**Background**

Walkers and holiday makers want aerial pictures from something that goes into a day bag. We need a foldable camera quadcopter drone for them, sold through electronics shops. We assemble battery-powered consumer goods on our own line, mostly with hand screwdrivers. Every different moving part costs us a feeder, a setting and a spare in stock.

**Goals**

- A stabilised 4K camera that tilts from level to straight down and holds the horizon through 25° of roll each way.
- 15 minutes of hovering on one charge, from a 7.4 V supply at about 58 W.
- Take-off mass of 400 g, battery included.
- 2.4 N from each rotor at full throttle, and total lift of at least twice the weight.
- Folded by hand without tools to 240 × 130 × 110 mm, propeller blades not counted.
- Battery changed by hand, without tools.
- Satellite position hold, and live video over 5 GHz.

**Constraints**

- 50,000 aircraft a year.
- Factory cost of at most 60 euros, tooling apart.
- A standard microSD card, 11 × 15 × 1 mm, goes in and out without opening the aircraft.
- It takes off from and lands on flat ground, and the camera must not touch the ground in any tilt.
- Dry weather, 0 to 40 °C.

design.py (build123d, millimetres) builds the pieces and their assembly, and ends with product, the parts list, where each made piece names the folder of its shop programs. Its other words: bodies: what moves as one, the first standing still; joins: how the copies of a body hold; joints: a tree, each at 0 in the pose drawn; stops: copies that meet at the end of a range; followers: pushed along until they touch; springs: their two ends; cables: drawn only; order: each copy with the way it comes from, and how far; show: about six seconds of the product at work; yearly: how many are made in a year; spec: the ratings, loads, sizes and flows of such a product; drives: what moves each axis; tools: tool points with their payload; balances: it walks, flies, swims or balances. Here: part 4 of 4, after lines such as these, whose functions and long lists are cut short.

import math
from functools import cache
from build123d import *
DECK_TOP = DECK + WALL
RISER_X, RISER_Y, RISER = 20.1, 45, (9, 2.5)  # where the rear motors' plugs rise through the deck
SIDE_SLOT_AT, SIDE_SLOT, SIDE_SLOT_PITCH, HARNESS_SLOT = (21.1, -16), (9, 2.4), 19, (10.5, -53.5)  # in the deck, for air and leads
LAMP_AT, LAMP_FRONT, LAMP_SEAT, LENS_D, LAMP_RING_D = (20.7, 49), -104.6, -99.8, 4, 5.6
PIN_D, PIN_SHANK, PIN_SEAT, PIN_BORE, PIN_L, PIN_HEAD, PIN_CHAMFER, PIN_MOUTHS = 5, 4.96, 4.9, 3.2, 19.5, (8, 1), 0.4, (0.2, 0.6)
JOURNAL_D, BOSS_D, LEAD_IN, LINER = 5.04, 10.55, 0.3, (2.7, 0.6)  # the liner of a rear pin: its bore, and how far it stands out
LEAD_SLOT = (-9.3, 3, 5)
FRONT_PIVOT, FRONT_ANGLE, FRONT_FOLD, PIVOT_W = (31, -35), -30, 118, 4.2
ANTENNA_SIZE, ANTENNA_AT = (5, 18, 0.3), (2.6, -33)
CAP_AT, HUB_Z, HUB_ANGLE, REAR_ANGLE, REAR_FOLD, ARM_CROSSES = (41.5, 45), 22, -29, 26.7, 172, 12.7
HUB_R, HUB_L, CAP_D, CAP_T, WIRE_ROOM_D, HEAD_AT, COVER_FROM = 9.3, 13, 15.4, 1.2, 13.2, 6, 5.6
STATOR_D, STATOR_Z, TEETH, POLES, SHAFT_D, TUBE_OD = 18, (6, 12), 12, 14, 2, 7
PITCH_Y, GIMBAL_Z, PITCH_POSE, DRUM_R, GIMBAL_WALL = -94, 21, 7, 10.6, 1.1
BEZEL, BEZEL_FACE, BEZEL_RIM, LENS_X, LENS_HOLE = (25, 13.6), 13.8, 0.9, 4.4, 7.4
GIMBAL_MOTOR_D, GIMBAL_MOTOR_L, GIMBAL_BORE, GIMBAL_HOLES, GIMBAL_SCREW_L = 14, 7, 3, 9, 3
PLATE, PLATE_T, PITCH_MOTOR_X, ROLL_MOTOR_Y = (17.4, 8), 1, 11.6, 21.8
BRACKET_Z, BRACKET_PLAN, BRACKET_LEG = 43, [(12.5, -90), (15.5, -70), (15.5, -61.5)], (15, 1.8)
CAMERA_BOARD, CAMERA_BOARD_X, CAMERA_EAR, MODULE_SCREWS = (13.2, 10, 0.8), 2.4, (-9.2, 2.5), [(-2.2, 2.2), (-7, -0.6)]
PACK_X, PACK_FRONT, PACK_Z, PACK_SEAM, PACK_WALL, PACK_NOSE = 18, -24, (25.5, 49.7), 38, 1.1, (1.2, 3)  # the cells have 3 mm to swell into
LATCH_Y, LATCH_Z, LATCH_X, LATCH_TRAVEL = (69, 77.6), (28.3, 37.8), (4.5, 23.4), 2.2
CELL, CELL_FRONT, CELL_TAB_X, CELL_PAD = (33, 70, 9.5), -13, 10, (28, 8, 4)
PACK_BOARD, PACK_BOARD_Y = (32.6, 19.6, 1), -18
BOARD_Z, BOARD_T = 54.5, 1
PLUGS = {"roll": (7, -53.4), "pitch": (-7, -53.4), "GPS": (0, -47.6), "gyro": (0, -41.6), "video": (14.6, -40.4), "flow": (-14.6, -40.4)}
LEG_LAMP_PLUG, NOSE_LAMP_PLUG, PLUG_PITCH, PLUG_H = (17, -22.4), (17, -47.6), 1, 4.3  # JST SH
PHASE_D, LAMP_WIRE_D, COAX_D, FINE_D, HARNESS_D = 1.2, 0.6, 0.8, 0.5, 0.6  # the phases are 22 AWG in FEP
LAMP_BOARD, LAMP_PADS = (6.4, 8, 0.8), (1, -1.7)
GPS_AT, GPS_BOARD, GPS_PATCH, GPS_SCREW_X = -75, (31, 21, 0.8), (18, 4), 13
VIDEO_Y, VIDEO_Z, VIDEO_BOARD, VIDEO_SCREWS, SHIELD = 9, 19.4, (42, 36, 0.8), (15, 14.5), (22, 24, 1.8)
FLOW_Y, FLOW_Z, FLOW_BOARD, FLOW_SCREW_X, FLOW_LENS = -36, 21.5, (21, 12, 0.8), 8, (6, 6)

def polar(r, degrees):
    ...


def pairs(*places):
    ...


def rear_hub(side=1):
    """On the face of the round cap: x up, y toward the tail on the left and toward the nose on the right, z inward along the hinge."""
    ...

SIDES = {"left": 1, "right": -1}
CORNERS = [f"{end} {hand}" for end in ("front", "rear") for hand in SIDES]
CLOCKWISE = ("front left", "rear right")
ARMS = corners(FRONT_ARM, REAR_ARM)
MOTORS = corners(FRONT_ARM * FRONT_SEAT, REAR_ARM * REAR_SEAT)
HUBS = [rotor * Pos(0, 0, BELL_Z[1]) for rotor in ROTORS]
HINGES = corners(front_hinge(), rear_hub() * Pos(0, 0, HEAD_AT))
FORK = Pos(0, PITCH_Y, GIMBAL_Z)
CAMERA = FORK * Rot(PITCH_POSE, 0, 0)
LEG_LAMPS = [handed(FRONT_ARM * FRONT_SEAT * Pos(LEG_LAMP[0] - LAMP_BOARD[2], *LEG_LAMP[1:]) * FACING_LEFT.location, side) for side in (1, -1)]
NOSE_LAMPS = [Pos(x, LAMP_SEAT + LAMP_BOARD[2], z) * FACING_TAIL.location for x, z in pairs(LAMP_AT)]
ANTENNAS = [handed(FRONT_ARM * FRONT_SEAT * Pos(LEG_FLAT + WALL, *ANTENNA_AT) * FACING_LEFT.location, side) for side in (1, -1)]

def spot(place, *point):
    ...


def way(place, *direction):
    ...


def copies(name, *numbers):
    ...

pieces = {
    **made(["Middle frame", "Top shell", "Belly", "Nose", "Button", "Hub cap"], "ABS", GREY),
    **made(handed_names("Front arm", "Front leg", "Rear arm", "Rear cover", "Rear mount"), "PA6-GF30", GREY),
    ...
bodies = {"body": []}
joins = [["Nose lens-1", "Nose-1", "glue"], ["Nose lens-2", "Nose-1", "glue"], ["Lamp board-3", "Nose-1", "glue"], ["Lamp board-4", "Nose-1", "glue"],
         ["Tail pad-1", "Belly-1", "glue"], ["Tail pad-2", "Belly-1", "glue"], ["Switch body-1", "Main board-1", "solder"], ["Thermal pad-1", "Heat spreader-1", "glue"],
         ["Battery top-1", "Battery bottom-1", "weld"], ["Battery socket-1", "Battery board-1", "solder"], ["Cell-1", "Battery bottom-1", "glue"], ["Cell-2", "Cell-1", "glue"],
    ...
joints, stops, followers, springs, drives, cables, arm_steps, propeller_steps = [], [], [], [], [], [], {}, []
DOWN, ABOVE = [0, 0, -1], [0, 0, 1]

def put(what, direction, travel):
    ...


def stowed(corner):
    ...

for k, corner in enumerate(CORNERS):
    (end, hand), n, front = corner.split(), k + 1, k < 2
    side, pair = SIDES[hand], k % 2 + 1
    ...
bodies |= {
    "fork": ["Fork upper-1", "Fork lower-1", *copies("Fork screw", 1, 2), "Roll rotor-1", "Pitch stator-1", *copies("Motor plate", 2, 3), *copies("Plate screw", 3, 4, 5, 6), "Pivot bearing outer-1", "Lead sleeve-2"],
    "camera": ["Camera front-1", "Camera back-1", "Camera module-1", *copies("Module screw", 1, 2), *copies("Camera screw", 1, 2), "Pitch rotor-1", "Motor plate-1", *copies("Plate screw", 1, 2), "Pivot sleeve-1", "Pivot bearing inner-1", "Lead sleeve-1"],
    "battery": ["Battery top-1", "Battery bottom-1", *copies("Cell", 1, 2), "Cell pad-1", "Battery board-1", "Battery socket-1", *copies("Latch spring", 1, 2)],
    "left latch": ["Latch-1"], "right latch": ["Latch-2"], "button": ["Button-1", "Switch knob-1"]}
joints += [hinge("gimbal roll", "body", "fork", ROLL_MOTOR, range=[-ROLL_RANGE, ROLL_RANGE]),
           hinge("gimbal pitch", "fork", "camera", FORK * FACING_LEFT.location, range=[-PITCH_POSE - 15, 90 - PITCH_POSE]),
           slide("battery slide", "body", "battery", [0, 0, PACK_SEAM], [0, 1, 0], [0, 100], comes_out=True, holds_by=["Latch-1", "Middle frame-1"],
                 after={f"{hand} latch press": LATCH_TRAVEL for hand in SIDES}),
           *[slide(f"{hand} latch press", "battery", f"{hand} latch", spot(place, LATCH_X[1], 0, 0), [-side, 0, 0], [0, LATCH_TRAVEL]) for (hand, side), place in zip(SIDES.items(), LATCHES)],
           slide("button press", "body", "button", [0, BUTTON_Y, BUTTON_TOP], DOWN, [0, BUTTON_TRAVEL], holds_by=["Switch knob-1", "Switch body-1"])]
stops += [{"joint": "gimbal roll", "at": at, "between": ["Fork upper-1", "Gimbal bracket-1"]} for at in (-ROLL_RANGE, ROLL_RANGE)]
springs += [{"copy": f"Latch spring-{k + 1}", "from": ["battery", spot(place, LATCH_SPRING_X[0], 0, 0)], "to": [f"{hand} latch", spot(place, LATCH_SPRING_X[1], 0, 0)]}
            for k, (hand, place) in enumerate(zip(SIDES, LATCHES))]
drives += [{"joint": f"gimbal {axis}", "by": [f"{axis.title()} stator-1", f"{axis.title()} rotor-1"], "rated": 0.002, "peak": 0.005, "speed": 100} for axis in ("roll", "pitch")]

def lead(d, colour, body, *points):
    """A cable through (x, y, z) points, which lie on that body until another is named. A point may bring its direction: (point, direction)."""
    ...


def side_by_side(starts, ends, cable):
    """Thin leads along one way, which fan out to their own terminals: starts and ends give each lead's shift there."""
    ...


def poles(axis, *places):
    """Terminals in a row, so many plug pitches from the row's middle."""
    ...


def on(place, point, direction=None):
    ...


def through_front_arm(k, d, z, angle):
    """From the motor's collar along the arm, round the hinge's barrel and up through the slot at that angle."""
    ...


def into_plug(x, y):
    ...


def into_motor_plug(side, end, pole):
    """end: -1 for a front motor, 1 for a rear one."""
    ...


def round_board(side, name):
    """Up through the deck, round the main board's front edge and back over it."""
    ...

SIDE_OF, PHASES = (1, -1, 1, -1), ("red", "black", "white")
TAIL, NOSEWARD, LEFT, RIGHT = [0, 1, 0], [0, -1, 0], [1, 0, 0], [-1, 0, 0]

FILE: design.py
# Supply rails:
#   BAT 7.4 V, 8 A hovering and 25 A peak: two cells, protection board with a 30 A fuse, blade connector on the main board. The pack fits one way only
#     Its blades are plus, thermistor, the cells' fused mid point and minus: the separate charger balances through them, and the controller watches each cell
#   VBAT: BAT behind the power transistors, which the push-button controller U6 works. Switched off, the aircraft draws under 10 uA
#   +5V 1.5 A: step-down converter on VBAT. It feeds the lamps, the video module and through that the camera
#   +3V3 0.4 A: linear regulator; feeds the controllers, the inertial sensors, the barometer, GPS, optical flow and the Hall sensors
# Rotor motors, cooled by their own propellers, 3 A hovering and 6 A at full throttle: each has a sensorless speed controller that is flashed on the board,
#   takes its throttle and reports its speed over one DShot line, and loses 0.15 W hovering. Three phase wires run through each arm to a keyed plug
# Gimbal motors, 0.5 A each: drivers U8 and U9, three fine leads each (a phase, twisted with the Hall sensors' wires) to a seven-pole plug, the pitch motor's through the roll motor's hollow shaft
# Camera: two fine leads (supply pair, signal pairs) to the video module, and two from its gyro to the controller's own bus. Antennas: a coax through each front arm
# Video module, GPS and optical flow: two leads each (supply and return, twisted with the signal wires) to a keyed plug. Lamps: two wires and a plug each, switched by Q1
#   The video module's 5 V plug alone has five poles, so that it fits none of the 3.3 V sockets
# Stop: a press of the button, or the handset, stops the rotors; held for 3 s it cuts VBAT from all drives, whatever the controller does. Switching on takes 2 s
# Leads that pass a hollow pin or shaft are threaded with their crimped contacts bare, and clicked into their housings afterwards; the camera's flat plug goes through lengthwise
for k, corner in enumerate(CORNERS):
    arm, side, motor = f"{corner} arm", SIDE_OF[k], MOTORS[k]
    for m, colour in enumerate(PHASES):
        w, swerve = (m - 1) * (PHASE_D + 0.05), side * 0.4 * (k < 2)
        start = [on(motor, (LEAD_SLOT[0], w, STATOR_Z[0] - 1.5), DOWN), on(motor, (LEAD_SLOT[0], w, -0.9), DOWN), on(motor, (LEAD_SLOT[0] - 4.2, w + swerve * 4.2, -5.1), (-1, swerve, 0))]
        if k < 2:
            cables += [lead(PHASE_D, colour, arm, *start, *through_front_arm(k, PHASE_D, 45.8 - w, 110 + 8 * w), ((side * (20.4 - w), -27.4 - w / 2, 62.4), (-side, 0.3, 0)), ((side * (13.4 - w), -22, 62.4), (-side * 0.2, 1, -0.1)), *into_motor_plug(side, -1, 1 - m))]
        else:
            hub, (a, b), y = rear_hub(side), polar(0.72, 150 + 120 * m), RISER_Y - 1.2 + w
            cables += [lead(PHASE_D, colour, arm, *start, *[on(ARMS[k], (u, v * side, z + w)) for u, v, z in ((74, -3.4, 14.6), (58, -3, 20), (22, -3.2, 22))],
                            on(hub, (w, side * 9.6, 3.3), (0, -side, 0.1)), on(hub, (w, side * (3.9 + b), 2.6), (0, -side, -0.05)), on(hub, (a, side * b, HEAD_AT + 0.4), (0, 0, 1)),
                            "body", on(hub, (a, side * b, HEAD_AT + PIN_L + LINER[1]), (0, 0, 1)), ((side * 13.6, 57.6 + b, 22 + w), (-side, -0.55, 0)), ((side * 11.2, 53.4, 22 + w), NOSEWARD), ((side * 15.4, y + 2.4, 21 + w / 2), (side * 0.8, -0.6, 0)),
                            ((side * RISER_X, y, 26), ABOVE), ((side * RISER_X, y, DECK_TOP + 2), ABOVE), ((side * (17.4 - w), 35, 60), NOSEWARD), *into_motor_plug(side, 1, 1 - m))]
    if k < 2:
        for m, colour in enumerate(PHASES[:2]):
            x, pole, (plug_x, plug_y) = LAMP_PADS[0] * (1 - 2 * m), (m - 0.5) * PLUG_PITCH, LEG_LAMP_PLUG
            cables += [lead(LAMP_WIRE_D, colour, arm, on(LEG_LAMPS[k], (x, LAMP_PADS[1], 0), DOWN), on(motor, (1.6, x, -15), ABOVE), on(motor, (-5, x, -9), (-1, 0, 0)),
                            *through_front_arm(k, LAMP_WIRE_D, 49.3 - pole * 0.7, 81.5 + 5 * pole), ((side * 28, -24.6 - pole, 60), (-side, 0.3, 0.4)), ((side * (plug_x + 3.4), plug_y - pole, 63.4), (-side, 0, 0)),
                            into_plug(side * plug_x - pole, plug_y)),
                       lead(LAMP_WIRE_D, colour, "body", on(NOSE_LAMPS[k], (x, LAMP_PADS[1], 0), DOWN), ((side * LAMP_AT[0] + x, -96, 50.4), ABOVE), ((side * 20.5 - pole, -92, DECK_TOP + 2), TAIL),
                            ((side * 20.5 - pole, -68, DECK_TOP + 2), TAIL), ((side * NOSE_LAMP_PLUG[0] - pole, NOSE_LAMP_PLUG[1] - 3.4, 63), TAIL),
                            into_plug(side * NOSE_LAMP_PLUG[0] - pole, NOSE_LAMP_PLUG[1]))]
        x, y = SIDE_SLOT_AT[0] + 0.6, SIDE_SLOT_AT[1]  # the loop in the belly is long enough to reach the open video module
        cables += [lead(COAX_D, "grey", arm, on(ANTENNAS[k], (0, side * 7, ANTENNA_SIZE[2] + 0.4), (0, side, 0)), on(motor, (0, side * 3, -14), ABOVE), on(motor, (-5, 0, -10), (-1, 0, 0)),
                        *through_front_arm(k, COAX_D, 48.3, 90.5), ((side * 26.4, -21.6, 60.4), (-side * 0.7, 0.7, 0)), ((side * x, y, BOARD_Z), DOWN), ((side * x, y, 28), DOWN), ((side * 21.4, y - 6, 22.4), NOSEWARD),
                        ((side * 20.6, -40, 22.4), NOSEWARD), ((side * 17.4, -43.4, 22.4), (-side, 0, 0)), ((side * 14.2, -40, 22.4), TAIL), ((side * 14.2, -15, 23), TAIL),
                        ((side * 10.5, VIDEO_Y - 16.5, VIDEO_Z + 2), TAIL))]
roll_exit = PITCH_Y + ROLL_MOTOR_Y + GIMBAL_MOTOR_L + BRACKET_LEG[1] + 0.5
through_roll = lambda x, z: [on(FORK, (x, ROLL_MOTOR_Y - 2, z), TAIL), "body", ((x, roll_exit, GIMBAL_Z + z), TAIL)]
from_camera = lambda z: [on(CAMERA, (CAMERA_EAR[0], 0.2, z), RIGHT), on(CAMERA, (-12, 0, z), RIGHT), "fork", on(FORK, (-18.6, 0, z), RIGHT), on(FORK, (-20.5, 2, z), TAIL), on(FORK, (-18.8, 10.6, z)),
                         on(FORK, (-15.6, 13.4, z), LEFT), on(FORK, (-8, 14, z)), *through_roll(-0.4, z)]
over_deck = lambda x, name: [((x, -60, 26), ABOVE), ((x * 3, -60.4, DECK_TOP + 2), ABOVE), (PLUGS[name][0] * 0.8, -59, 60.6), ((PLUGS[name][0], PLUGS[name][1] - 2.8, 63.6 - abs(x)), TAIL), into_plug(*PLUGS[name])]
cables += [
    *side_by_side(poles(ABOVE, -1, 0), poles(LEFT, -1, 1), lead(FINE_D, "black", "camera", *from_camera(-0.4), ((-1.6, -59.4, 27), ABOVE), ((-1, -56.8, 31), TAIL), (-3, -44, 28),
         ((-4, VIDEO_Y - 17.5, VIDEO_Z + 2.2), TAIL))),
    *side_by_side(poles(ABOVE, 0, 1), poles(LEFT, -1.5, 1.5), lead(FINE_D, "black", "camera", *from_camera(0.4), *over_deck(0, "gyro"))),
    *side_by_side(poles(ABOVE, -1, 0, 1), poles(LEFT, 1, 2, 3), lead(FINE_D, "black", "fork", on(FORK, (PITCH_MOTOR_X + GIMBAL_MOTOR_L - 1, GIMBAL_MOTOR_D / 2, 0), TAIL), on(FORK, (18.4, 11, 0)), on(FORK, (15.6, 13.4, 0), RIGHT), on(FORK, (8, 14, 0)),
         *through_roll(0.5, 0), *over_deck(-1, "pitch"))),
    *side_by_side([(x, 0, z) for x, z in (polar(GIMBAL_BORE / 2 + 0.2, a) for a in (135, 90, 45))], poles(LEFT, 1, 2, 3),
                  lead(FINE_D, "black", "body", ((0, roll_exit - BRACKET_LEG[1] - 0.5, GIMBAL_Z), TAIL), ((-0.2, roll_exit, GIMBAL_Z + 1.2), TAIL), *over_deck(1, "roll"))),
    *side_by_side(poles(LEFT, -0.5, 0.5), poles(LEFT, -2.5, 2.5), lead(HARNESS_D, "white", "body", ((12.2, GPS_AT + 10, BOARD_Z + 2.4), TAIL), (8, -58, 58.4), ((1.6, -51.4, 63), TAIL), into_plug(*PLUGS["GPS"]))),
    *side_by_side(poles(LEFT, -1, 1), poles(TAIL, -2, 2), lead(HARNESS_D, "white", "body", ((4, VIDEO_Y - 17.5, VIDEO_Z + 2.2), NOSEWARD), (5, -25, 23.6), (6, -44, 30), *round_board(1, "video"))),
    *side_by_side(poles(LEFT, -1, 1), poles(TAIL, -1.5, 1.5), lead(HARNESS_D, "white", "body", ((0, FLOW_Y - 4, FLOW_Z + 3.4), ABOVE), (-6, -46, 32), *round_board(-1, "flow"))),
    *[lead(1.4, colour, "battery", (x, CELL_FRONT - 2, PACK_Z[0] + PACK_WALL + (m + 0.5) * CELL[2]), (x, PACK_BOARD_Y, PACK_SEAM + (m - 0.5) * CELL[2]))
      for colour, (x, m) in zip(("red", "blue", "black", "blue"), pairs((CELL_TAB_X, 0), (CELL_TAB_X, 1)))]]

behind_camera = way(CAMERA, 0, 1, 0)
aircraft = [
    {"group": "belly", "steps": [put("Belly-1", ABOVE, 10), put(copies("Tail pad", 1, 2), DOWN, 10), put("Heat spreader-1", ABOVE, 30), put("Thermal pad-1", ABOVE, 30), put("Video module-1", ABOVE, 30),
                                 put(copies("Video screw", 1, 2, 3, 4), ABOVE, 30), put("Flow module-1", ABOVE, 30), put(copies("Flow screw", 1, 2), ABOVE, 30),
                                 *arm_steps["rear left"], *arm_steps["rear right"]]},
    {"group": "gimbal", "steps": [
        {"group": "pitch motor", "steps": [put(["Pitch stator-1", "Pitch rotor-1"], ABOVE, 10), put("Motor plate-1", RIGHT, 10), put(copies("Plate screw", 1, 2), RIGHT, 10),
                                           put("Motor plate-2", LEFT, 10), put(copies("Plate screw", 3, 4), LEFT, 10)]},
        {"group": "camera", "steps": [put("Camera front-1", ABOVE, 10), put("Camera module-1", behind_camera, 30), put(copies("Module screw", 1, 2), behind_camera, 20),
                                      put("@pitch motor", behind_camera, 30), put("Pivot sleeve-1", behind_camera, 20),
                                      put("Camera back-1", behind_camera, 20), put(copies("Camera screw", 1, 2), behind_camera, 20), put(["Pivot bearing inner-1", "Pivot bearing outer-1"], RIGHT, 10),
                                      put("Lead sleeve-1", RIGHT, 10)]},
        {"group": "roll motor", "steps": [put(["Roll stator-1", "Roll rotor-1"], ABOVE, 10), put("Motor plate-3", NOSEWARD, 10), put(copies("Plate screw", 5, 6), NOSEWARD, 10),
                                          put("Lead sleeve-2", NOSEWARD, 10)]},
        put("Fork lower-1", ABOVE, 10), put("@camera", ABOVE, 30), put("@roll motor", ABOVE, 30), put("Fork upper-1", ABOVE, 30), put(copies("Fork screw", 1, 2), DOWN, 20),
        put("Gimbal bracket-1", TAIL, 30), put(copies("Bracket screw", 1, 2), TAIL, 10), put(copies("Damper", 1, 2, 3, 4), ABOVE, 15)]},
    {"group": "nose", "steps": [put("Nose-1", ABOVE, 10), put(copies("Nose lens", 1, 2), NOSEWARD, 10), put(copies("Lamp board", 3, 4), TAIL, 15)]},
    {"group": "main board", "steps": [put("Main board-1", ABOVE, 10), put(["Switch body-1", "Switch knob-1"], ABOVE, 10), put("Battery plug-1", DOWN, 10),
                                      put("Barometer ring-1", ABOVE, 10), put("Barometer foam-1", ABOVE, 10)]},
    put("Middle frame-1", ABOVE, 10), put("@gimbal", DOWN, 50), put("@nose", NOSEWARD, 20), put(copies("Nose screw", 1, 2), ABOVE, 15), *arm_steps["front left"], *arm_steps["front right"],
    put("Hinge tie-1", ABOVE, 15), put(copies("Tie screw", 1, 2), ABOVE, 15), *[put(f"Clip-{k + 1}", way(HINGES[k], 1, 0, 0), 10) for k in range(2)],
    put("@belly", DOWN, 40), put(copies("Belly screw", 1, 2, 3, 4), DOWN, 35),  # the antennas and the camera are plugged in while the belly is still open
    put("@main board", ABOVE, 30), put(copies("Board screw", 1, 2, 3, 4), ABOVE, 15), put("GPS module-1", ABOVE, 20), put(copies("GPS screw", 1, 2), ABOVE, 15),
    put("Button-1", ABOVE, 15), put("Top shell-1", ABOVE, 30), put(copies("Lid screw", 1, 2, 3, 4), DOWN, 60), *propeller_steps]
order = [
    put("Battery bottom-1", ABOVE, 10), put("Cell-1", ABOVE, 30), put("Cell-2", ABOVE, 30), put("Cell pad-1", ABOVE, 10),
    {"group": "battery board", "steps": [put("Battery board-1", ABOVE, 10), put("Battery socket-1", NOSEWARD, 10)]}, put("@battery board", ABOVE, 30),
    *[step for k, inward in ((1, RIGHT), (2, LEFT)) for step in ({"group": f"latch {k}", "steps": [put(f"Latch-{k}", ABOVE, 10), put(f"Latch spring-{k}", inward, 15)]}, put(f"@latch {k}", ABOVE, 20))],
    put("Battery top-1", ABOVE, 40), {"group": "aircraft", "steps": aircraft},
    {**put("@aircraft", NOSEWARD, 110), "aside": {"Latch-1": [-LATCH_TRAVEL, 0, 0], "Latch-2": [LATCH_TRAVEL, 0, 0]}}]  # the latches give way as the battery goes home. It is the battery that a hand moves


def spin(turns):
    return {f"{corner} rotor": 360 * turns * SIDES[corner.split()[1]] * (-1 if corner in CLOCKWISE else 1) for corner in CORNERS}


def folds(end, angle):
    return {f"{end} {hand} fold": angle for hand in SIDES}


product = {
    "name": "Folding GPS camera quadcopter", "yearly": 50000, "pieces": pieces, "bodies": bodies, "joins": joins, "joints": joints, "stops": stops, "followers": followers,
    "springs": springs, "drives": drives, "cables": cables, "order": order, "balances": True,
    "tools": [{"on": "Camera front-1", "at": spot(CAMERA, LENS_X, -BEZEL_FACE, 0), "payload_kg": 0}],  # the camera is its own payload
    "show": [{"move": {name: angle for corner in CORNERS for name, angle in stowed(corner).items()}, "seconds": 0.3},
             {"move": folds("rear", REAR_FOLD), "seconds": 0.8}, {"move": folds("front", FRONT_FOLD), "seconds": 0.7},
             {"move": folds("front", 0), "seconds": 0.7}, {"move": folds("rear", 0), "seconds": 0.8}, {"light": True, "seconds": 0.2},
             {"move": {**spin(3), "gimbal pitch": 90 - PITCH_POSE}, "seconds": 1.2, "steady": True},
             {"move": {**spin(5), "gimbal pitch": 20, "gimbal roll": 25}, "seconds": 0.8, "steady": True},
             {"move": {**spin(7), "gimbal pitch": 0, "gimbal roll": -25}, "seconds": 0.8, "steady": True},
             {"move": {**spin(8), "gimbal roll": 0}, "seconds": 0.4, "steady": True}],
    "spec": {"grams": 400, "volts": 7.4, "watts": 58, "run_hours": 0.25,
             "loads": [{"on": f"Propeller hub-{k + 1}", "newtons": 2.4, "way": way(hub, 0, 0, 1), "at": spot(hub, 0, 0, 0)} for k, hub in enumerate(HUBS)]},
}
